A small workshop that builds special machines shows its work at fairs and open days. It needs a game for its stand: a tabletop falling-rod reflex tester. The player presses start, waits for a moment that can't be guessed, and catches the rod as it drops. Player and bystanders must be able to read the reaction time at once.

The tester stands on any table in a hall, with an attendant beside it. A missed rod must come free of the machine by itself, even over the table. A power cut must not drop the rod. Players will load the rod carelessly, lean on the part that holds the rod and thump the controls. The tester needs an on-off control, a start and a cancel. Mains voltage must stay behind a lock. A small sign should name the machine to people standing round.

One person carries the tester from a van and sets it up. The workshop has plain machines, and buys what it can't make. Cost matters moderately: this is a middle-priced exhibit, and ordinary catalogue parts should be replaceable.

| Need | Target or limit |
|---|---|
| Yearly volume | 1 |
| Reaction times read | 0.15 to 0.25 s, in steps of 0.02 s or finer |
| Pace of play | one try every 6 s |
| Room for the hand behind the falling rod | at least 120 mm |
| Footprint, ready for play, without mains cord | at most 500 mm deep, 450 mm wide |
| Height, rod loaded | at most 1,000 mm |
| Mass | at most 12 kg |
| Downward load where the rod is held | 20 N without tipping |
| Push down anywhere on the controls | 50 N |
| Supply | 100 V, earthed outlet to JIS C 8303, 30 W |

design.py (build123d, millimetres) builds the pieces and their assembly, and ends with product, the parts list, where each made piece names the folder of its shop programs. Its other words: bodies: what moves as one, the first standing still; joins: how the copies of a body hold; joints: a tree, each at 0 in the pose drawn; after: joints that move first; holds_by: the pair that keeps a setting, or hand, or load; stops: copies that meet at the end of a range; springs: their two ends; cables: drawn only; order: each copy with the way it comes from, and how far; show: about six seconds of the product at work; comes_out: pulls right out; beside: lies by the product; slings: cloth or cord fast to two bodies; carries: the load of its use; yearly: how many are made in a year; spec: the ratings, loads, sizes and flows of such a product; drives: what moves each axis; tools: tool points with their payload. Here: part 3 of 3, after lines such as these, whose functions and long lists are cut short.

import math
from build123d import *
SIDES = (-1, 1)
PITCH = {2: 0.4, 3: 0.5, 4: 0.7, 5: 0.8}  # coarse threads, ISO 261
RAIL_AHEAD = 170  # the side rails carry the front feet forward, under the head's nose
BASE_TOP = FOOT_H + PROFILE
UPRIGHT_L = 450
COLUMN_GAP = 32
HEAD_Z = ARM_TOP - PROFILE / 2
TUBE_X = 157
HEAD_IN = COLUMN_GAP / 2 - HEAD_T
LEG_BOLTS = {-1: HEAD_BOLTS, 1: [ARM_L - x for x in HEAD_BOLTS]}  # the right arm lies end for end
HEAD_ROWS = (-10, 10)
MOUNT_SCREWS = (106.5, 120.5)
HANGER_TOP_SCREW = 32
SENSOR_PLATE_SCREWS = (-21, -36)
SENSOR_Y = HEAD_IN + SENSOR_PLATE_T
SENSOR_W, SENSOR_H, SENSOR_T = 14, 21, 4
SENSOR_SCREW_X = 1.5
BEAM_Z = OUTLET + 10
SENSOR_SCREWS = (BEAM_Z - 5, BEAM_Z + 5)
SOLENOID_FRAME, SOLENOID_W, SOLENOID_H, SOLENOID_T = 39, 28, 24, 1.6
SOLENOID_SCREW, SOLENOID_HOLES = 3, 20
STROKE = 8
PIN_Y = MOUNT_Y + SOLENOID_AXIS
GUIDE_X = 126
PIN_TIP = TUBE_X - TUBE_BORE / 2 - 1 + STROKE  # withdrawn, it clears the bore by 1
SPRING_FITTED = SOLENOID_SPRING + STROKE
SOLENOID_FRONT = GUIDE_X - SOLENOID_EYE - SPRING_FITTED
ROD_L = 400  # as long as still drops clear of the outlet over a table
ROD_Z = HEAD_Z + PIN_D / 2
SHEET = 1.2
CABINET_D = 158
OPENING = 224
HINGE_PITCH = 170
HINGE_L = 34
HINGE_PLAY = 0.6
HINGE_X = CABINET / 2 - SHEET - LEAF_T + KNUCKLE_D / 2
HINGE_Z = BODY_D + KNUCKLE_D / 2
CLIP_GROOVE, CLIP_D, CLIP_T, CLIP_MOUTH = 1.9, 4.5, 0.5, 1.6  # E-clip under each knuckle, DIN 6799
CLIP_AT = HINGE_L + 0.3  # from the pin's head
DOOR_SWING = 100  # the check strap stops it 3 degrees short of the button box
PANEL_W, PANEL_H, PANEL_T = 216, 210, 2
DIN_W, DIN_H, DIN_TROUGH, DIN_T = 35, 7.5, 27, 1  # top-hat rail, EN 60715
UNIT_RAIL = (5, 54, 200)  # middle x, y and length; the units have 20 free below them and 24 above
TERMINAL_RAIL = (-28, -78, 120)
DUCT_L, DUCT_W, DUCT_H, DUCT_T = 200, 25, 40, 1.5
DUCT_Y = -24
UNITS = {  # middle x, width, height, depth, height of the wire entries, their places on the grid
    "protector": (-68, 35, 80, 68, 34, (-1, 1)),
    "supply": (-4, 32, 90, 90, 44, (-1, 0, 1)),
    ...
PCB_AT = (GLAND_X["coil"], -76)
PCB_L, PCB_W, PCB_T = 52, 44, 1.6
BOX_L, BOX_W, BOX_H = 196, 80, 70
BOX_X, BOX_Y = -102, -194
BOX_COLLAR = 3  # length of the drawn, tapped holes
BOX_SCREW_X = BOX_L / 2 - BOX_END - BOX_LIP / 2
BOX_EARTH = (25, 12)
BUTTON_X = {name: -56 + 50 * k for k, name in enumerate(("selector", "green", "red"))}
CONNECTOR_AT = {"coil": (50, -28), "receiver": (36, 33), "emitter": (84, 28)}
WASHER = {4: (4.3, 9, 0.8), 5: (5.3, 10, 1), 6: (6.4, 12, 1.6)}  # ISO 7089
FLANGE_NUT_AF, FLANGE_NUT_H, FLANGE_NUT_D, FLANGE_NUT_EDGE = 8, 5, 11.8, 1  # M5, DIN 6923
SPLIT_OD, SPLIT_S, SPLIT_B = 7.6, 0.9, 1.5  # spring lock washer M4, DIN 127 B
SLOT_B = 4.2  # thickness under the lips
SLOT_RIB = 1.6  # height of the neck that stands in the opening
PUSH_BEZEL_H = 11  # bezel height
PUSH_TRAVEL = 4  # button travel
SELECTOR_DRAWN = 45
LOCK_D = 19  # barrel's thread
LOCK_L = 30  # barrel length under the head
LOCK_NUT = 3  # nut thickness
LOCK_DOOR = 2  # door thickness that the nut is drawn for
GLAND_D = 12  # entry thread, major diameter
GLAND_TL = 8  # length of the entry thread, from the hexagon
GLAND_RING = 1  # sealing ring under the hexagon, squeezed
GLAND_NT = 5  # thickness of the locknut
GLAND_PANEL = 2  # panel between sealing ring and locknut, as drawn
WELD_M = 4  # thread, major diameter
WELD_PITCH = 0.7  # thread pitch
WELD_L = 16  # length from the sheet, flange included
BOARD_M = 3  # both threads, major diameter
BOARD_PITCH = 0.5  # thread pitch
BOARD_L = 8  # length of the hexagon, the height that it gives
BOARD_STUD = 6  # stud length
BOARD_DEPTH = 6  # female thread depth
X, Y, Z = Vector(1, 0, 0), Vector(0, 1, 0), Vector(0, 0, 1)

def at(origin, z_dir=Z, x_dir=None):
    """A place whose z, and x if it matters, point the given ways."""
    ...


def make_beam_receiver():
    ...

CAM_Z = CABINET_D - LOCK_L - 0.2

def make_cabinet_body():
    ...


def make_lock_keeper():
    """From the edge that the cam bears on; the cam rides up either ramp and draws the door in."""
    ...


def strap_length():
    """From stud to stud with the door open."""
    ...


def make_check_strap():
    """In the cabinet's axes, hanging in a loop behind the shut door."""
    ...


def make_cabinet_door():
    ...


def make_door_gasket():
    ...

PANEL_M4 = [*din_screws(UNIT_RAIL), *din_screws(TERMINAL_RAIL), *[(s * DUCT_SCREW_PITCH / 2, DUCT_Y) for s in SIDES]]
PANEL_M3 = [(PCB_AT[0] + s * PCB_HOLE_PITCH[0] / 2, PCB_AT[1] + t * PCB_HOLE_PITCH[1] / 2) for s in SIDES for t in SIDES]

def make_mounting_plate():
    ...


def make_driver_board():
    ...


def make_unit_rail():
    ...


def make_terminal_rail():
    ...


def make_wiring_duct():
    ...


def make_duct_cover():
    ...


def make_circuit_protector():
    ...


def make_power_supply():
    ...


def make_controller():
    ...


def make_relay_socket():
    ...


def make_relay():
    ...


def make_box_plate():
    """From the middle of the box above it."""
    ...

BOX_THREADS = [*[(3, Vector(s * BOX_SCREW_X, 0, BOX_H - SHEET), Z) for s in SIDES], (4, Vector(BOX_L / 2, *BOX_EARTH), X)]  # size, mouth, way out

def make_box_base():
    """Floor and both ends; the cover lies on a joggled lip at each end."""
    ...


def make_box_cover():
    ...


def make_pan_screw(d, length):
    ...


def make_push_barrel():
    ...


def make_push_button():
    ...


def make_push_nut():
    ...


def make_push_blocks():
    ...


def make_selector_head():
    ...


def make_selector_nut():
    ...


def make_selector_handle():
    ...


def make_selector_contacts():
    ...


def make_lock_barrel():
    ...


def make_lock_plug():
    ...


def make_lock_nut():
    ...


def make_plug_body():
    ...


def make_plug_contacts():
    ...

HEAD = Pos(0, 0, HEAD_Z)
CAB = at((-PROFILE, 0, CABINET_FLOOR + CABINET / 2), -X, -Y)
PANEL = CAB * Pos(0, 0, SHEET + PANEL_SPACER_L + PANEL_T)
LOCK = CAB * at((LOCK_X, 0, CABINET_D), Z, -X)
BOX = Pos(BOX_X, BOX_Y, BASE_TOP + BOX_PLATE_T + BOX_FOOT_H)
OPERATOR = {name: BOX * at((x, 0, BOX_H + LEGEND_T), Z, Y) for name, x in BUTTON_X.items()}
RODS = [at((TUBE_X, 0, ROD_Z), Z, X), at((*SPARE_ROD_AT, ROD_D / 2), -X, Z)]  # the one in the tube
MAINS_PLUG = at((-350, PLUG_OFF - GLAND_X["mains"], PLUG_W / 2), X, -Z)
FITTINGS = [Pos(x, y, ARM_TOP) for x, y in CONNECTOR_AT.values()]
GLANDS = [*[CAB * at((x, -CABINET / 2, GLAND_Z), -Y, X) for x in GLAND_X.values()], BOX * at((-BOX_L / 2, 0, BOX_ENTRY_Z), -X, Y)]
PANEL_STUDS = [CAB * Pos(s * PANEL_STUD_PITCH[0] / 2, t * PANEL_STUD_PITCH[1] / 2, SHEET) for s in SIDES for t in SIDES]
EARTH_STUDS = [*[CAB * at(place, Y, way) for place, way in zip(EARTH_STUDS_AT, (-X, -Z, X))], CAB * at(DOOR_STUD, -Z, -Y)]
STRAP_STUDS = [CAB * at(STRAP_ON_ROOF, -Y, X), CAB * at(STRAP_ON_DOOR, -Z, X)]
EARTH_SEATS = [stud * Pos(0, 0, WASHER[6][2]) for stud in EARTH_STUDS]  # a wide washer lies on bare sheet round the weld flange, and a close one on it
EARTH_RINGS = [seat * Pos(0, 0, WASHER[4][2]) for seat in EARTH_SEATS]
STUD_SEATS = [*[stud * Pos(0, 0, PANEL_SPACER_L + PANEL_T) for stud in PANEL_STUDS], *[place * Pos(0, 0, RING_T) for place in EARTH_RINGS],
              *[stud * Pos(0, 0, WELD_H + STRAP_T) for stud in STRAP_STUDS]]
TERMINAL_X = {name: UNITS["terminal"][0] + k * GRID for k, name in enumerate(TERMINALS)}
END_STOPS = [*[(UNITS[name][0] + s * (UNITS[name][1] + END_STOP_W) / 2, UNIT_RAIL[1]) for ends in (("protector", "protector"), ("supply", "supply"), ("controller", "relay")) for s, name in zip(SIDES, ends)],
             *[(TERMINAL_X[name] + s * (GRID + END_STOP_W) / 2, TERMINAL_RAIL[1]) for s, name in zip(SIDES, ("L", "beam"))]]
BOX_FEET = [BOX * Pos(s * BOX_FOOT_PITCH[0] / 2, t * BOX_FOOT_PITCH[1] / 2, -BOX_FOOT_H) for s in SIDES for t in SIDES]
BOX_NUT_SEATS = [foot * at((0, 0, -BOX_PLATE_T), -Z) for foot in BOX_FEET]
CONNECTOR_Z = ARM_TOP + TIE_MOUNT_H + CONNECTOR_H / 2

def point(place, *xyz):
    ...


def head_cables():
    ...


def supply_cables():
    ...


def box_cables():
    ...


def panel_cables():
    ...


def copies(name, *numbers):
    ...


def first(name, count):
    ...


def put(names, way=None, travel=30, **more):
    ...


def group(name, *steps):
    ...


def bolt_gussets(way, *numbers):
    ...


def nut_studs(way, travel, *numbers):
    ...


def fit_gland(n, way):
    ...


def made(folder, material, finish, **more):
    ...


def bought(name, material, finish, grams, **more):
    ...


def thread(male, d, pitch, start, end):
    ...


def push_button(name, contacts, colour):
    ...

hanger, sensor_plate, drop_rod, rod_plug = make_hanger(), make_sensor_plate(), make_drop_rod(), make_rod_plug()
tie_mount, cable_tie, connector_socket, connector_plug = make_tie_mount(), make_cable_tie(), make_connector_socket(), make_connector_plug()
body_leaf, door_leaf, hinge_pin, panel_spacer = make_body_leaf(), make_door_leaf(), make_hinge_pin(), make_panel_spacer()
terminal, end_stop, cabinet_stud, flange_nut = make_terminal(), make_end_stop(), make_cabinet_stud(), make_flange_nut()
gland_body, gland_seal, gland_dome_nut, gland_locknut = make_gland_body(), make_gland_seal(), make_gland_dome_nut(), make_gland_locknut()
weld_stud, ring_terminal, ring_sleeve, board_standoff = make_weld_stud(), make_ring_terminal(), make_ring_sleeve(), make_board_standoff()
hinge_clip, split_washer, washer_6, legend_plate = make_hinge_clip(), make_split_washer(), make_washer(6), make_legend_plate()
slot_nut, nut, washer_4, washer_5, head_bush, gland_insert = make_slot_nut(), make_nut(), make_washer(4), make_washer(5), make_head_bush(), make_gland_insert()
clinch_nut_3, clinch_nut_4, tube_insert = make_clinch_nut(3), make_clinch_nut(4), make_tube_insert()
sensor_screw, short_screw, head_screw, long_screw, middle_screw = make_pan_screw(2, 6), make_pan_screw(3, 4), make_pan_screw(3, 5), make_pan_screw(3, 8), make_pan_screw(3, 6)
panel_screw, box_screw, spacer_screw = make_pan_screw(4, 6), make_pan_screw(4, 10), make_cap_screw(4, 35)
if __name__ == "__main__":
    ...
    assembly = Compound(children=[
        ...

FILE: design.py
        HEAD * Pos(TUBE_X, SENSOR_Y, BEAM_Z) * make_beam_receiver(),  # Beam receiver-1
        *[HEAD * at((TUBE_X + SENSOR_SCREW_X, s * (SENSOR_Y + SENSOR_T), z), s * Y) * sensor_screw for s in SIDES for z in SENSOR_SCREWS],  # Sensor screw
        *[HEAD * at((TUBE_X, s * HEAD_IN, HANGER_TOP_SCREW), s * Y) * short_screw for s in SIDES],  # Screw M3x4
        *[HEAD * at((TUBE_X, s * COLUMN_GAP / 2, z), s * Y) * head_screw for s in SIDES for z in HEAD_ROWS],  # Screw M3x5
        *[HEAD * at((TUBE_X, s * SENSOR_Y, z), s * Y) * middle_screw for s in SIDES for z in SENSOR_PLATE_SCREWS],  # Screw M3x6
        *[HEAD * at((x, -COLUMN_GAP / 2, z), -Y) * head_screw for x in MOUNT_SCREWS for z in HEAD_ROWS],  # Screw M3x5
        *[place * drop_rod for place in RODS],  # Drop rod
        *[place * end * rod_plug for place in RODS for end in (Pos(0, 0, 0), at((0, 0, ROD_L), -Z))],  # Rod plug
        *[place * tie_mount for place in FITTINGS],  # Tie mount
        *[place * cable_tie for place in FITTINGS],  # Cable tie
        *[Pos(x, y, CONNECTOR_Z) * connector_socket for x, y in CONNECTOR_AT.values()],  # Connector socket
        *[Pos(x, y, CONNECTOR_Z) * connector_plug for x, y in CONNECTOR_AT.values()],  # Connector plug

        CAB * make_cabinet_body(),  # Cabinet body-1
        CAB * at((-OPENING / 2, 0, CAM_Z), X, Y) * make_lock_keeper(),  # Lock keeper-1
        CAB * make_check_strap(),  # Check strap-1
        CAB * at((0, 0, CABINET_D), -Z, X) * make_cabinet_door(),  # Cabinet door-1
        CAB * at((0, 0, CABINET_D - SHEET), -Z, X) * make_door_gasket(),  # Door gasket-1
        *[CAB * at((HINGE_X, s * HINGE_PITCH / 2, HINGE_Z), -Y, X) * body_leaf for s in SIDES],  # Body leaf
        *[CAB * at((HINGE_X, (s * HINGE_PITCH - HINGE_PLAY) / 2, HINGE_Z), -Y, -Z) * door_leaf for s in SIDES],  # Door leaf
        *[CAB * at((HINGE_X, (s * HINGE_PITCH + HINGE_L) / 2, HINGE_Z), Y) * hinge_pin for s in SIDES],  # Hinge pin
        *[CAB * at((HINGE_X, (s * HINGE_PITCH + HINGE_L) / 2 - CLIP_AT - CLIP_T, HINGE_Z), Y, -X) * hinge_clip for s in SIDES],  # Hinge clip
        LOCK * make_lock_barrel(),  # Lock barrel-1
        LOCK * make_lock_plug(),  # Lock plug-1
        LOCK * Pos(0, 0, LOCK_DOOR - SHEET) * make_lock_nut(),  # Lock nut-1
        *[place * gland_body for place in GLANDS],  # Gland body
        *[place * gland_seal for place in GLANDS],  # Gland seal
        *[place * gland_insert for place in GLANDS[2:4]],  # Gland insert
        *[place * gland_dome_nut for place in GLANDS],  # Gland dome nut
        *[place * Pos(0, 0, GLAND_PANEL - SHEET) * gland_locknut for place in GLANDS],  # Gland locknut
        *[place * weld_stud for place in PANEL_STUDS + EARTH_STUDS + STRAP_STUDS],  # Weld stud
        *[place * panel_spacer for place in PANEL_STUDS],  # Panel spacer
        *[place * ring_terminal for place in EARTH_RINGS],  # Earth ring
        *[place * ring_sleeve for place in EARTH_RINGS],  # Earth ring sleeve
        *[place * washer_6 for place in EARTH_STUDS],  # Washer M6
        *[place * washer_4 for place in STUD_SEATS + EARTH_SEATS],  # Washer M4
        *[place * Pos(0, 0, WASHER[4][2]) * split_washer for place in STUD_SEATS],  # Lock washer
        *[place * Pos(0, 0, WASHER[4][2] + SPLIT_S) * nut for place in STUD_SEATS],  # Nut M4
        *[HEAD * at((x, HEAD_IN, 0), -Y, Z) * nut for x in LEG_BOLTS[1]],  # Nut M4
        PANEL * make_mounting_plate(),  # Mounting plate-1
        *[PANEL * at((x, y, -PANEL_T), -Z) * clinch_nut_3 for x, y in PANEL_M3],  # Clinch nut M3
        *[PANEL * at((x, y, -PANEL_T), -Z) * clinch_nut_4 for x, y in PANEL_M4],  # Clinch nut M4
        PANEL * Pos(*UNIT_RAIL[:2]) * make_unit_rail(),  # Unit rail-1
        PANEL * Pos(*TERMINAL_RAIL[:2]) * make_terminal_rail(),  # Terminal rail-1
        PANEL * Pos(0, DUCT_Y) * make_wiring_duct(),  # Wiring duct-1
        PANEL * Pos(0, DUCT_Y, DUCT_H) * make_duct_cover(),  # Duct cover-1
        *[PANEL * Pos(x, y, DUCT_T if y == DUCT_Y else DIN_T) * panel_screw for x, y in PANEL_M4],  # Screw M4x6
        PANEL * Pos(UNITS["protector"][0], UNIT_RAIL[1]) * make_circuit_protector(),  # Circuit protector-1
        PANEL * Pos(UNITS["supply"][0], UNIT_RAIL[1]) * make_power_supply(),  # Power supply-1
        PANEL * Pos(UNITS["controller"][0], UNIT_RAIL[1]) * make_controller(),  # Controller-1
        PANEL * Pos(UNITS["relay"][0], UNIT_RAIL[1]) * make_relay_socket(),  # Relay socket-1
        PANEL * Pos(UNITS["relay"][0], UNIT_RAIL[1], UNITS["relay"][3]) * make_relay(),  # Relay-1
        *[PANEL * Pos(x, TERMINAL_RAIL[1]) * terminal for name, x in TERMINAL_X.items() if name != "PE"],  # Terminal
        PANEL * Pos(TERMINAL_X["PE"], TERMINAL_RAIL[1]) * terminal,  # Earth terminal-1
        *[PANEL * Pos(x, y) * end_stop for x, y in END_STOPS],  # End stop
        *[PANEL * Pos(x, y) * board_standoff for x, y in PANEL_M3],  # Board standoff
        PANEL * Pos(*PCB_AT, BOARD_L) * make_driver_board(),  # Driver board-1
        *[PANEL * Pos(x, y, BOARD_L + PCB_T) * middle_screw for x, y in PANEL_M3],  # Board screw
        MAINS_PLUG * make_plug_body(),  # Mains plug-1
        MAINS_PLUG * make_plug_contacts(),  # Mains plug blades-1

        Pos(BOX_X, BOX_Y, BASE_TOP) * make_box_plate(),  # Box plate-1
        *[place * Pos(0, 0, SHEET) * box_screw for place in BOX_FEET],  # Box screw
        *[place * split_washer for place in BOX_NUT_SEATS],  # Lock washer
        *[place * Pos(0, 0, SPLIT_S) * nut for place in BOX_NUT_SEATS],  # Nut M4
        BOX * make_box_base(),  # Box base-1
        BOX * make_box_cover(),  # Box cover-1
        *[BOX * Pos(s * BOX_SCREW_X, 0, BOX_H) * long_screw for s in SIDES],  # Screw M3x8
        BOX * at((BOX_L / 2, *BOX_EARTH), X) * washer_4,  # Washer M4-15
        BOX * at((BOX_L / 2 + WASHER[4][2], *BOX_EARTH), X) * make_pan_screw(4, 8),  # Box earth screw-1
        *[BOX * Pos(x, 0, BOX_H) * legend_plate for x in BUTTON_X.values()],  # Legend plate
        OPERATOR["selector"] * make_selector_head(),  # Selector head-1
        OPERATOR["selector"] * Rot(0, 0, SELECTOR_DRAWN) * make_selector_handle(),  # Selector handle-1
        OPERATOR["selector"] * make_selector_nut(),  # Selector nut-1
        OPERATOR["selector"] * make_selector_contacts(),  # Selector contacts-1
        OPERATOR["green"] * make_push_barrel(),  # Start barrel-1
        OPERATOR["green"] * make_push_button(),  # Start button-1
        OPERATOR["green"] * make_push_nut(),  # Start nut-1
        OPERATOR["green"] * make_push_blocks(),  # Start contacts-1
        OPERATOR["red"] * make_push_barrel(),  # Stop barrel-1
        OPERATOR["red"] * make_push_button(),  # Stop button-1
        OPERATOR["red"] * make_push_nut(),  # Stop nut-1
        OPERATOR["red"] * make_push_blocks(),  # Stop contacts-1
    ])

ANODISED = "anodised aluminium"
BEIGE = "#b8b096 paint"
PIPE_GREY = "#85878a plastic"
SOLENOID = "open-frame solenoid without spring, 24 V, 12 W, 25 % duty, 3 N, frame 39 x 28 x 24, stroke 10"
BEAM = "through-beam photoelectric sensor 24 V 15 mA, flat 21 x 14 x 4, 0.5 ms, PNP"
CONNECTOR = "keyed wire-to-wire connector, 3 ways, pitch 2.5, 3 A"
ENCLOSURE = "steel control cabinet 250 x 250 x 158, painted, with hinged door and gasket, ordered with its holes and bare earth studs"
BUTTON_BOX = "pressed steel push-button box 196 x 80 x 70, painted, 3 holes of 22 mm"
CAM_LOCK = "cam lock 19 x 30, cam 40, 2 keys, keyed alike"
CABLE_GLAND = "cable gland M12 x 1.5, cable 3.5 to 7 mm, nylon, IP68"
CRIMP_RING = "crimp ring terminal M4, red, 0.5-1.5 mm2"
DUCT = "slotted wiring duct 25 x 40 with cover, 200 long"
RELAY = "slim plug-in relay 24 V 0.5 W with built-in coil diode, one pole, 10 A, on a socket with DIN rail clip"
CORD = "NEMA mains plug 5-15P, 1.8 m cord SVT 18/3, 10 A"  # the same faces as JIS C 8303; the cord is drawn short
SELECTOR = "panel selector switch 22 mm, 2 positions, maintained, 1 NO"
UPPER_UNITS = ["Circuit protector-1", "Power supply-1", "Controller-1", "Relay socket-1", *first("End stop", 6)]
LOWER_UNITS = [*first("Terminal", 12), "Earth terminal-1", *copies("End stop", 7, 8)]

product = {
    "name": "Falling-rod reflex tester",
    "yearly": 1,
    "pieces": {
        "Side rail": made("side_rail", "aluminium 6063-T6", ANODISED),
        "Cross rail": made("cross_rail", "aluminium 6063-T6", ANODISED),
        "Upright": made("upright", "aluminium 6063-T6", ANODISED),
        "Arm": made("arm", "aluminium 6063-T6", ANODISED),
        "Gusset": made("gusset", "aluminium 6063-T6", ANODISED),
        "Column spacer": made("column_spacer", "aluminium 6061-T6", "aluminium"),
        "Face plate": made("face_plate", "stainless steel 304", "polished stainless steel"),
        "Sign strip": made("sign_strip", "acrylic", "clear"),
        "Head bracket": made("head_bracket", "stainless steel 304", "stainless steel"),
        "Solenoid mount": made("solenoid_mount", "stainless steel 304", "stainless steel"),
        "Return spring": made("return_spring", "stainless steel 304", "stainless steel"),
        "Stop pin": made("stop_pin", "stainless steel 17-4 PH H900", "stainless steel"),  # hard, for the blow of a rod that is let fall on it
        "Pin guide": made("pin_guide", "acetal (POM)", "black plastic"),
        "Guide tube": made("guide_tube", "PC", "clear"),
        "Hanger": made("hanger", "stainless steel 304", "stainless steel"),
        "Sensor plate": made("sensor_plate", "steel DC01", "blackened steel"),
        "Drop rod": made("drop_rod", "PVC", PIPE_GREY),
        "Rod plug": made("rod_plug", "PVC", PIPE_GREY),
        "Mounting plate": made("mounting_plate", "galvanised steel DX51D", "zinc steel"),
        "Driver board": made("driver_board", "FR4", "green plastic"),
        "Box plate": made("box_plate", "stainless steel 304", "stainless steel"),
        "Legend plate": made("legend_plate", "aluminium 5052-H32", "aluminium"),

        "Cabinet body": bought(ENCLOSURE, "steel DC01", BEIGE, 2060),
        "Lock keeper": bought(ENCLOSURE, "steel DC01", BEIGE, 18),
        "Cabinet door": bought(ENCLOSURE, "steel DC01", BEIGE, 740),
        "Door gasket": bought(ENCLOSURE, "foam", "black rubber", 9),
        "Body leaf": bought(ENCLOSURE, "steel DC01", BEIGE, 4),
        "Door leaf": bought(ENCLOSURE, "steel DC01", BEIGE, 3),
        "Hinge pin": bought(ENCLOSURE, "stainless steel 304", "stainless steel", 2),
        "Hinge clip": {"bought": "DIN6799 1.9"},
        "Panel spacer": bought("plain spacer 10 x 6 x 8, aluminium", "aluminium 6061-T6", "aluminium", 1.1),
        "Box base": bought(BUTTON_BOX, "steel DC01", BEIGE, 340, threads=[
            {"male": False, "d": d, "pitch": PITCH[d], "from": list(mouth), "to": list(mouth - way * BOX_COLLAR)} for d, mouth, way in BOX_THREADS]),
        "Box cover": bought(BUTTON_BOX, "steel DC01", BEIGE, 300),
        "End cap": bought("end cap for profile 30 x 30, barbed peg", "pa6", "black plastic", 3),
        "Sign label": bought("printed vinyl label 72 x 21, self-adhesive: the machine's name, and that the rod reads hundredths of a second", "pvc", "white plastic", 0.4),
        "Foot": {"bought": "FOOT 20x2"},
        "Slot nut": bought("hammer nut for profile 30, slot 8, M5, steel", "mild steel", "zinc steel", 3.6, threads=[thread(False, 5, PITCH[5], SLOT_RIB, -SLOT_B)]),
        "Washer M6": {"bought": "ISO7089 M6"},
        "Washer M5": {"bought": "ISO7089 M5"},
        "Washer M4": {"bought": "ISO7089 M4"},
        "Lock washer": bought("spring lock washer M4, DIN 127 B, 4.1 x 7.6 x 0.9", "zinc steel", "zinc steel", 0.186),
        "Nut M4": {"bought": "ISO4032 M4"},
        "Flange nut": bought("serrated flange nut M5, class 8, zinc plated, DIN 6923", "steel, class 8", "zinc steel", 2.1, threads=[thread(False, 5, PITCH[5], 0, FLANGE_NUT_H)]),
        "Tube insert": {"bought": "INSERT M3x3"},
        "Clinch nut M3": {"bought": "CLINCH M3"},
        "Clinch nut M4": {"bought": "CLINCH M4"},

        "Head bush": bought("plain spacer 7 x 4.3 x 4, stainless", "stainless steel 303", "stainless steel", 0.75),
        "Gusset screw": {"bought": "ISO4762 M5x16", "finish": "stainless steel"},
        "Plate screw": {"bought": "ISO4762 M5x10", "finish": "stainless steel"},
        "Long gusset screw": {"bought": "ISO4762 M5x20", "finish": "stainless steel"},
        "Screw M4x30": {"bought": "ISO4762 M4x30", "finish": "stainless steel"},
        "Strip screw": {"bought": "ISO7380 M5x12", "finish": "stainless steel"},
        "Screw M4x35": {"bought": "ISO4762 M4x35", "finish": "stainless steel"},
        "End screw": {"bought": "ISO7380 M8x20"},
        "Cabinet stud": {"bought": "ISO4026 M5x20"},
        "Face screw": bought("truss head screw JIS B 1111 M5 x 8, cross recess", "stainless steel 304", "stainless steel", 3, threads=[thread(True, 5, PITCH[5], 0, -8)]),
        "Solenoid screw": {"bought": "ISO10642 M3x6"},
        "Guide screw": {"bought": "ISO10642 M4x12"},  # tightened to 0.8 N m in the acetal
        "Sensor screw": {"bought": "ISO7045 M2x6"},
        "Screw M3x4": {"bought": "ISO7045 M3x4"},
        "Screw M3x5": {"bought": "ISO7045 M3x5"},
        "Screw M3x6": {"bought": "ISO7045 M3x6"},
        "Board screw": {"bought": "ISO7045 M3x6"},
        "Screw M3x8": {"bought": "ISO7045 M3x8"},
        "Screw M4x6": {"bought": "ISO7045 M4x6"},
        "Box earth screw": {"bought": "ISO7045 M4x8"},  # comes with the box, which needs no earth at 24 V
        "Box screw": {"bought": "ISO7045 M4x10"},
        "Link pin": bought("slotted spring pin ISO 8752 3 x 10, heavy duty, 6.32 kN", "spring steel", "oiled spring steel", 0.326, flexible=True),
        "Solenoid yoke": bought(SOLENOID, "zinc steel", "zinc steel", 37.61, threads=[
            {"male": False, "d": SOLENOID_SCREW, "pitch": PITCH[SOLENOID_SCREW], "from": [s * SOLENOID_HOLES / 2, 0, 0], "to": [s * SOLENOID_HOLES / 2, 0, SOLENOID_T]} for s in SIDES]),
        "Solenoid coil": bought(SOLENOID, "copper wire", "black tape", 57.81),  # its two leads are among the cables
        "Solenoid plunger": bought(SOLENOID, "nickel-plated steel", "steel", 26.68),
        "Beam emitter": bought(BEAM + ", emitter", "pbt", "black plastic", 4),
        "Beam receiver": bought(BEAM + ", receiver", "pbt", "black plastic", 4),
        "Tie mount": bought("self-adhesive cable tie mount 19 x 19", "pa66", "white plastic", 0.8),
        "Cable tie": bought("cable tie 2.5 x 100, nylon, 80 N", "pa66", "black plastic", 0.3, flexible=True),
        "Connector socket": bought(CONNECTOR, "pa66", "white plastic", 0.7),
        "Connector plug": bought(CONNECTOR, "pa66", "white plastic", 0.7),
        "Lock barrel": bought(CAM_LOCK, "zinc die-cast", "chrome", 28.9, threads=[thread(True, LOCK_D, 1, 0, -LOCK_L)]),
        "Lock plug": bought(CAM_LOCK, "zinc die-cast, with a zinc steel cam", "zinc steel", 34.1),
        "Lock nut": bought(CAM_LOCK, "zinc steel", "zinc steel", 3.2, threads=[thread(False, LOCK_D, 1, -LOCK_DOOR, -LOCK_DOOR - LOCK_NUT)]),
        "Check strap": bought(f"polyester webbing strap 20 x 1.2, eyelets {strap_length()} apart", "fabric", "black fabric", 5),
        "Gland body": bought(CABLE_GLAND, "pa6", "black plastic", 2, threads=[thread(True, GLAND_D, 1.5, GLAND_RING, GLAND_RING - GLAND_TL)]),
        "Gland seal": bought(CABLE_GLAND, "rubber", "black", 0.6),
        "Gland insert": bought("sealing insert for an M12 gland, two holes of 2.2", "rubber", "black", 0.5),
        "Gland dome nut": bought(CABLE_GLAND, "pa6", "black plastic", 1.3),
        "Gland locknut": bought(CABLE_GLAND, "pa6", "black plastic", 1, threads=[thread(False, GLAND_D, 1.5, -GLAND_PANEL, -GLAND_PANEL - GLAND_NT)]),
        "Weld stud": bought("weld stud M4 x 16, ISO 13918 PT, steel 4.8, copper plated", "mild steel S235", "copper plated steel", 1.35, threads=[thread(True, WELD_M, WELD_PITCH, 2, WELD_L)]),
        "Earth ring": bought(CRIMP_RING, "copper, tinned", "tin", 0.56),
        "Earth ring sleeve": bought(CRIMP_RING, "pvc", "red plastic", 0.08),
        "Unit rail": bought("DIN rail EN 60715 35 x 7.5, 200 long", "mild steel", "zinc steel", 74),
        "Terminal rail": bought("DIN rail EN 60715 35 x 7.5, 120 long", "mild steel", "zinc steel", 44),
        "Wiring duct": bought(DUCT, "pvc", "grey plastic", 30),
        "Duct cover": bought(DUCT, "pvc", "grey plastic", 10),
        "Circuit protector": bought("circuit breaker, 2 poles, 3 A, 250 V, with DIN rail clip", "pa66", "light grey plastic", 140),
        "Power supply": bought("power supply 100-240 V to 24 V 30 W, 1.3 A, with DIN rail clip", "pc", "dark grey plastic", 195),
        "Controller": bought("programmable controller 24 V 6 W, 40 wide, 4 inputs, PNP transistor outputs, with DIN rail clip", "abs", "dark grey plastic", 150),
        "Relay socket": bought(RELAY, "pa66", "black plastic", 38),
        "Relay": bought(RELAY, "pc", "#d9a441 plastic", 20),
        "Terminal": bought("feed-through terminal block 8 mm, 20 A, with DIN rail clip", "pa66", "grey plastic", 11),
        "Earth terminal": bought("earth terminal block 8 mm, with DIN rail clip", "pa66", "green plastic", 18),
        "End stop": bought("end clamp 8 mm with DIN rail clip", "pa66", "grey plastic", 9),
        "Board standoff": bought("male-female hexagon standoff M3 x 8 + 6, 5.5 across flats, brass", "brass", "brass", 1.78, threads=[
            thread(True, BOARD_M, BOARD_PITCH, -0.75, -BOARD_STUD), thread(False, BOARD_M, BOARD_PITCH, BOARD_L, BOARD_L - BOARD_DEPTH)]),
        "Mains plug": bought(CORD, "pvc", "black", 20),
        "Mains plug blades": bought(CORD, "brass", "brass", 7),
        "Selector head": bought(SELECTOR, "pa6", "black plastic", 12, threads=[thread(True, 22, 1.5, -2, -16)]),
        "Selector handle": bought(SELECTOR, "pa6", "black plastic", 7),
        "Selector nut": bought(SELECTOR, "pa6", "grey plastic", 2.5, threads=[thread(False, 22, 1.5, -2, -7)]),
        "Selector contacts": bought(SELECTOR, "pa6", "grey plastic", 20),
        **push_button("Start", "NO", "#0aa550 plastic"),
        **push_button("Stop", "NC", "#d02818 plastic"),
    },
    "bodies": {
        "frame": ["Side rail-1"],
        "stop": ["Solenoid plunger-1", "Stop pin-1", "Link pin-1"],
        "rod": ["Drop rod-1", "Rod plug-1", "Rod plug-2"],
        "door": ["Cabinet door-1", "Door gasket-1", "Door leaf-1", "Door leaf-2", "Lock barrel-1", "Lock nut-1", "Earth ring-4", "Earth ring sleeve-4", "Washer M6-4", "Washer M4-14",
                 *[copy for name in ("Weld stud", "Washer M4", "Lock washer", "Nut M4") for copy in copies(name, 8, 10)]],
        "lock cam": ["Lock plug-1"],
        "selector handle": ["Selector handle-1"],
        "green button": ["Start button-1"],
        "red button": ["Stop button-1"],
    },
    "joins": [
        *[[f"End cap-{n}", f"Side rail-{2 - n % 2}", "press"] for n in range(1, 5)],
        *[[f"Foot-{n}", f"Side rail-{(n + 1) // 2}", "glue"] for n in range(1, 5)],
        *[[f"Sign label-{n}", "Sign strip-1", "glue"] for n in (1, 2)],
        *[[name, "Guide tube-1", "press"] for name in first("Tube insert", 10)],
        *[[name, "Mounting plate-1", "press"] for name in first("Clinch nut M3", 4) + first("Clinch nut M4", 6)],
        ["Link pin-1", "Solenoid plunger-1", "press"],
        *[[f"Gland insert-{n}", f"Gland seal-{n + 2}", "press"] for n in (1, 2)],  # the dome nut squeezes seal and insert onto the leads
        ["Door gasket-1", "Cabinet door-1", "glue"],
        *[[f"Rod plug-{n}", f"Drop rod-{(n + 1) // 2}", "glue"] for n in range(1, 5)],  # solvent cement
        ["Tie mount-1", "Arm-1", "glue"], ["Tie mount-2", "Arm-2", "glue"], ["Tie mount-3", "Arm-2", "glue"],
        *[[f"Cable tie-{n}", f"{other}-{n}", "tie"] for n in range(1, 4) for other in ("Tie mount", "Connector socket")],
        *[["Cabinet body-1", name, "weld"] for name in ("Lock keeper-1", *first("Body leaf", 2), *copies("Weld stud", range(1, 8), 9))],  # by the cabinet's maker, before it is painted
        *[["Cabinet door-1", name, "weld"] for name in first("Door leaf", 2) + copies("Weld stud", 8, 10)],
        *[[f"Hinge clip-{n}", f"Hinge pin-{n}", "snap"] for n in (1, 2)],
        *[[name, "Unit rail-1", "snap"] for name in UPPER_UNITS],
        *[[name, "Terminal rail-1", "snap"] for name in LOWER_UNITS],  # end stops and earth terminal are then screwed tight on the rail
    ],
    "joints": [
        {"name": "release", "type": "slide", "on": "frame", "moves": "stop", "at": [GUIDE_X, PIN_Y, HEAD_Z], "axis": [-1, 0, 0], "range": [0, STROKE]},
        {"name": "drop", "type": "slide", "on": "frame", "moves": "rod", "at": [TUBE_X, 0, ROD_Z], "axis": [0, 0, -1], "range": [0, ROD_Z], "after": {"release": STROKE}, "comes_out": True, "holds_by": ["Stop pin-1", "Rod plug-1"]},  # the rod is loose in the tube and falls free below it
        {"name": "door", "type": "hinge", "on": "frame", "moves": "door", "at": point(CAB, HINGE_X, 0, HINGE_Z), "axis": [0, 0, 1], "range": [0, DOOR_SWING], "after": {"lock": 90}},
        {"name": "lock", "type": "hinge", "on": "door", "moves": "lock cam", "at": LOCK.position, "axis": [-1, 0, 0], "range": [0, 90], "holds_by": ["Lock barrel-1", "Lock plug-1"]},
        {"name": "selector", "type": "hinge", "on": "frame", "moves": "selector handle", "at": OPERATOR["selector"].position, "axis": [0, 0, 1], "range": [-90, 0], "holds_by": ["Selector head-1", "Selector handle-1"]},
        {"name": "start", "type": "slide", "on": "frame", "moves": "green button", "at": point(OPERATOR["green"], 0, 0, PUSH_BEZEL_H), "axis": [0, 0, -1], "range": [0, PUSH_TRAVEL]},
        {"name": "cancel", "type": "slide", "on": "frame", "moves": "red button", "at": point(OPERATOR["red"], 0, 0, PUSH_BEZEL_H), "axis": [0, 0, -1], "range": [0, PUSH_TRAVEL]},
    ],
    "stops": [
        {"joint": "release", "at": 0, "between": ["Solenoid plunger-1", "Pin guide-1"]},
        {"joint": "release", "at": STROKE, "between": ["Solenoid plunger-1", "Solenoid yoke-1"]},
    ],
    "slings": [["Check strap-1", "frame", "door"]],  # the door's stop: 36 N at its edge pull the strap with 100 N
    "springs": [{"copy": "Return spring-1", "from": ["frame", [SOLENOID_FRONT, PIN_Y, HEAD_Z]], "to": ["stop", [SOLENOID_FRONT + SPRING_FITTED, PIN_Y, HEAD_Z]]}],
    # Spring and friction under the rod take 1.8 N of the 3 N at the start; the rest withdraws the stop in 30 ms.
    "drives": [{"joint": "release", "by": ["Solenoid yoke-1", "Solenoid plunger-1"], "rated": 3, "peak": 30, "speed": 270, "brake": False}],
    "tools": [{"on": "Stop pin-1", "at": [PIN_TIP, PIN_Y, ROD_Z], "payload_kg": 0.08}],
    # 100 V AC, 0.6 A: plug, cord, gland, terminals L and N, 3 A protector, supply. Earth: one stud for the cord, one for earth terminal and supply, one for the door.
    # 24 V DC from the supply, 1.3 A: controller 0.25 A, relay 0.02 A, beam 0.03 A, coil 0.5 A for half a second in five or more.
    # Selector, green and red: four-core cable to three inputs of the controller. Red's closed contact also holds the relay, whose diode keeps its coil's kick off those inputs.
    # Switched 24 V, 0.5 A: relay contact to the driver board, so that red or the selector cuts the drive.
    # Coil: controller output, driver board (resettable fuse, transistor, diode and Zener clamp), two white leads by way of the connector on the left arm.
    # Beam emitter and receiver: a black cable each by way of the connectors on the right arm; the receiver feeds the fourth input.
    # The beam watches the drop, and the rod's ticks give the time: no break within 0.2 s of the pulse means an empty tube or a jam, and a rod left in the outlet bars the next start.
    "cables": [*head_cables(), *supply_cables(), *box_cables(), *panel_cables()],
    "order": [
        put(first("Side rail", 2)),
        put(copies("Slot nut", 2, 4, 6, 8, 27, 28), -X, 210),  # every sawn end is deburred first
        group("rear rail", put("Cross rail-2"), put(copies("Slot nut", 5, 7), Y, 250), put(copies("Gusset", 3, 4), X), *bolt_gussets(X, 5, 7), put("End screw-3", -Y), put("End screw-4", Y)),
        put("@rear rail", -X, 120),  # the end screws' heads slide along the grooves, and are tightened through the key holes
        *bolt_gussets(Y, 6), *bolt_gussets(-Y, 8),
        group("front rail",
              group("column",  # built lying flat; every slot nut is screwed fast before it stands
                    put("Upright-1"), put(first("Column spacer", 2), Y), put(copies("Head bush", 5, 6), -Y), put(copies("Screw M4x35", 1, 2), -Y, 45),
                    put("Upright-2", Y), put(copies("Head bush", 7, 8), Y), put(copies("Screw M4x35", 3, 4), Y, 45),
                    put(copies("Slot nut", 10, 12), -Z, 60), put(copies("Slot nut", 13, 15, range(17, 27)), Z, UPRIGHT_L),
                    put("Gusset-5", -Y), *bolt_gussets(-Y, 10), put("Gusset-6", Y), *bolt_gussets(Y, 12),
                    put("Face plate-1", X), put(first("Face screw", 6), X), put(copies("Gusset", 7, 8), X), *bolt_gussets(X, 13, 15),
                    put(first("Cabinet stud", 4), -X), put(copies("End screw", 5, 6), -Z)),
              put("Cross rail-1"), put("@column", Y, 240), put("Slot nut-9", -Y, 50), put("Slot nut-11", Y, 50), *bolt_gussets(Z, 9, 11),
              put(copies("Slot nut", 1, 3), Y, 250), put(copies("Gusset", 1, 2), -X), *bolt_gussets(-X, 1, 3), put("End screw-1", -Y), put("End screw-2", Y)),
        put("@front rail", X, 100 + RAIL_AHEAD),
        *bolt_gussets(Y, 2), *bolt_gussets(-Y, 4),
        put(first("Foot", 4), -Z, 10),
        group("left arm", put("Arm-1"), put("Slot nut-14", X, 70)),
        put("@left arm", Z),
        *bolt_gussets(-Z, 14),
        group("right arm", put("Arm-2"), put("Slot nut-16", X, 70)),
        put("@right arm", Z),
        *bolt_gussets(-Z, 16),
        group("head",
              group("tube", put("Guide tube-1"),  # its screws clamp steel on brass, and go in dry: thread locker would craze the tube
                    put(first("Tube insert", 5), -Y, 8), put("Hanger-1", -Y), put("Screw M3x4-1", -Y),
                    put(copies("Tube insert", range(6, 11)), Y, 8), put("Hanger-2", Y), put("Screw M3x4-2", Y)),
              put("Head bracket-1"), put("@tube", Z, 90), put(copies("Screw M3x5", 1, 2), -Y), put(copies("Screw M3x5", 3, 4), Y),
              put("Sensor plate-1", -Y), put(copies("Screw M3x6", 1, 2), -Y), put("Beam emitter-1", -Y), put(copies("Sensor screw", 1, 2), -Y),
              put("Sensor plate-2", Y), put(copies("Screw M3x6", 3, 4), Y), put("Beam receiver-1", Y), put(copies("Sensor screw", 3, 4), Y),
              group("release",  # it lifts out as one unit; its screws and the head's four bolts are set with thread locker
                    put("Solenoid mount-1"), put(["Solenoid yoke-1", "Solenoid coil-1"], Y), put(first("Solenoid screw", 2), -Y),
                    group("plunger", put("Solenoid plunger-1"), put("Stop pin-1", X), put("Link pin-1", Z), put("Return spring-1", -X, 70)),
                    put("@plunger", X, 90), put("Pin guide-1", X, 40), put(first("Guide screw", 2), -Y)),
              put("@release", path=[[-12, 0, 0], [0, 0, 40]]), put(copies("Screw M3x5", range(5, 9)), -Y)),
        put("@head", X, 100),
        put(copies("Head bush", 1, 2), -Y), put(copies("Screw M4x30", 1, 2), -Y, 40),
        put(copies("Head bush", 3, 4), Y), put(copies("Screw M4x30", 3, 4), Y, 40), put(copies("Nut M4", 11, 12), path=[[0, -6, 0], [0, 0, 30]]),
        put(first("Tie mount", 3), Z),
        *[put([f"Connector socket-{n}", f"Connector plug-{n}"], Z) for n in range(1, 4)],
        put(first("Cable tie", 3), in_place="tied"),
        group("cabinet",  # wired and tested on the bench, with its door off
              put("Cabinet body-1"), put("Lock keeper-1", -X, 50), put(first("Body leaf", 2), -Y),
              put(first("Weld stud", 4), -X, 170), put(copies("Weld stud", 5, 6, 7), Z), put("Weld stud-9", -Z),  # so it is delivered
              *[step for n in range(1, 5) for step in fit_gland(n, -Z)], put(first("Gland insert", 2), -Z),
              put(first("Panel spacer", 4), -X, 170),
              group("panel",
                    put("Mounting plate-1"), put(first("Clinch nut M3", 4) + first("Clinch nut M4", 6), X, 8),
                    put(["Unit rail-1", "Terminal rail-1", "Wiring duct-1"], -X), put(first("Screw M4x6", 6), -X, 70),
                    put(first("Board standoff", 4), -X, 70), put("Driver board-1", -X, 70), put(first("Board screw", 4), -X, 70),
                    *[put(name, -X, 100) for name in UPPER_UNITS + LOWER_UNITS], put("Relay-1", -X, 70), put("Duct cover-1", -X, 50)),
              put("@panel", -X, 170), *nut_studs(-X, 170, 1, 2, 3, 4),
              put(first("Washer M6", 3), Z, 20), put(copies("Washer M4", 11, 12, 13), Z, 20), *[put([f"Earth ring-{n}", f"Earth ring sleeve-{n}"], Z, 20) for n in range(1, 4)],
              *nut_studs(Z, 20, 5, 6, 7), *nut_studs(-Z, 20, 9)),
        put("@cabinet", -X, 60),  # it hangs on its four studs while the nuts go on through the mounting plate
        put(first("Flange nut", 4), -X, 170),
        group("door",
              put("Cabinet door-1"), put(first("Door leaf", 2), X), put(copies("Weld stud", 8, 10), X), put("Door gasket-1", X),  # so it is delivered
              put("Lock barrel-1", -X, 40), put("Lock nut-1", X, 40), put("Lock plug-1", X, 40),  # the plug comes in its barrel and only the cam goes on from inside
              put("Washer M6-4", X), put("Washer M4-14", X), put(["Earth ring-4", "Earth ring sleeve-4"], X), *nut_studs(X, 30, 8, 10)),
        put("@door", path=[[0, -10, 0], [-60, 0, 0]]),  # it is hung open and unlocked
        put(first("Hinge pin", 2), Z, 40),
        put(first("Hinge clip", 2), -Y, 10),  # down in the seam, only a tool gets them off
        put("Check strap-1", in_place="threaded"),  # its eyelets go under the two nuts while the door is open
        group("button box",
              put("Box plate-1"), put("Box base-1", Z), put(first("Box screw", 4), Z, 80),
              put(copies("Lock washer", range(11, 15)), -Z), put(copies("Nut M4", range(13, 17)), -Z), *fit_gland(5, -X),
              group("cover",
                    put("Box cover-1"), put(first("Legend plate", 3), Z),
                    put(["Selector head-1", "Selector handle-1"], Z), put("Selector nut-1", -Z, 60), put("Selector contacts-1", -Z, 60),
                    *[step for name in ("Start", "Stop") for step in (put([f"{name} barrel-1", f"{name} button-1"], Z), put(f"{name} nut-1", -Z, 60), put(f"{name} contacts-1", -Z, 60))]),
              put("@cover", Z, 80), put(first("Screw M3x8", 2), Z), put("Washer M4-15", X), put("Box earth screw-1", X)),
        put("@button box", -Y, 60),
        put(first("Plate screw", 2), Z, 20),
        group("sign", put("Sign strip-1"), put("Sign label-1", -X), put("Sign label-2", X), put(copies("Washer M5", 17, 18), -X), put(first("Strip screw", 2), -X), put(copies("Slot nut", 29, 30), X)),
        put("@sign", Z, 70),  # its nuts slide down the groove on their screws
        put(copies("End cap", 1, 2), X), put(copies("End cap", 3, 4), -X),
        put(["Mains plug-1", "Mains plug blades-1"], Z),
        group("rod", put("Drop rod-1"), put("Rod plug-1", -Z), put("Rod plug-2", Z)),
        put("@rod", Z, 150),
        group("spare rod", put("Drop rod-2"), put("Rod plug-3", X), put("Rod plug-4", -X)),
        put("@spare rod", Z),
    ],
    "show": [
        {"move": {"selector": -90}, "seconds": 0.6},
        {"move": {"start": PUSH_TRAVEL}, "seconds": 0.3},
        {"move": {"start": 0}, "seconds": 0.9},
        {"move": {"release": STROKE}, "seconds": 0.3},
        {"move": {"drop": ROD_Z}, "seconds": 1},
        {"move": {"release": 0}, "seconds": 0.3},
        {"move": {"cancel": PUSH_TRAVEL}, "seconds": 0.3},
        {"move": {"cancel": 0, "selector": 0}, "seconds": 0.5},
        {"move": {"lock": 90}, "seconds": 0.4},
        {"move": {"door": DOOR_SWING}, "seconds": 1.4},
    ],
    "beside": ["Drop rod-2", "Rod plug-3", "Rod plug-4"],
    "carries": [{"on": ["Head bracket-1"], "newtons": 20}],  # a player's downward pull at the head; a level pull of 44 N there lifts the rear feet
    "spec": {"grams": 8900, "volts": 100, "watts": 30},
}
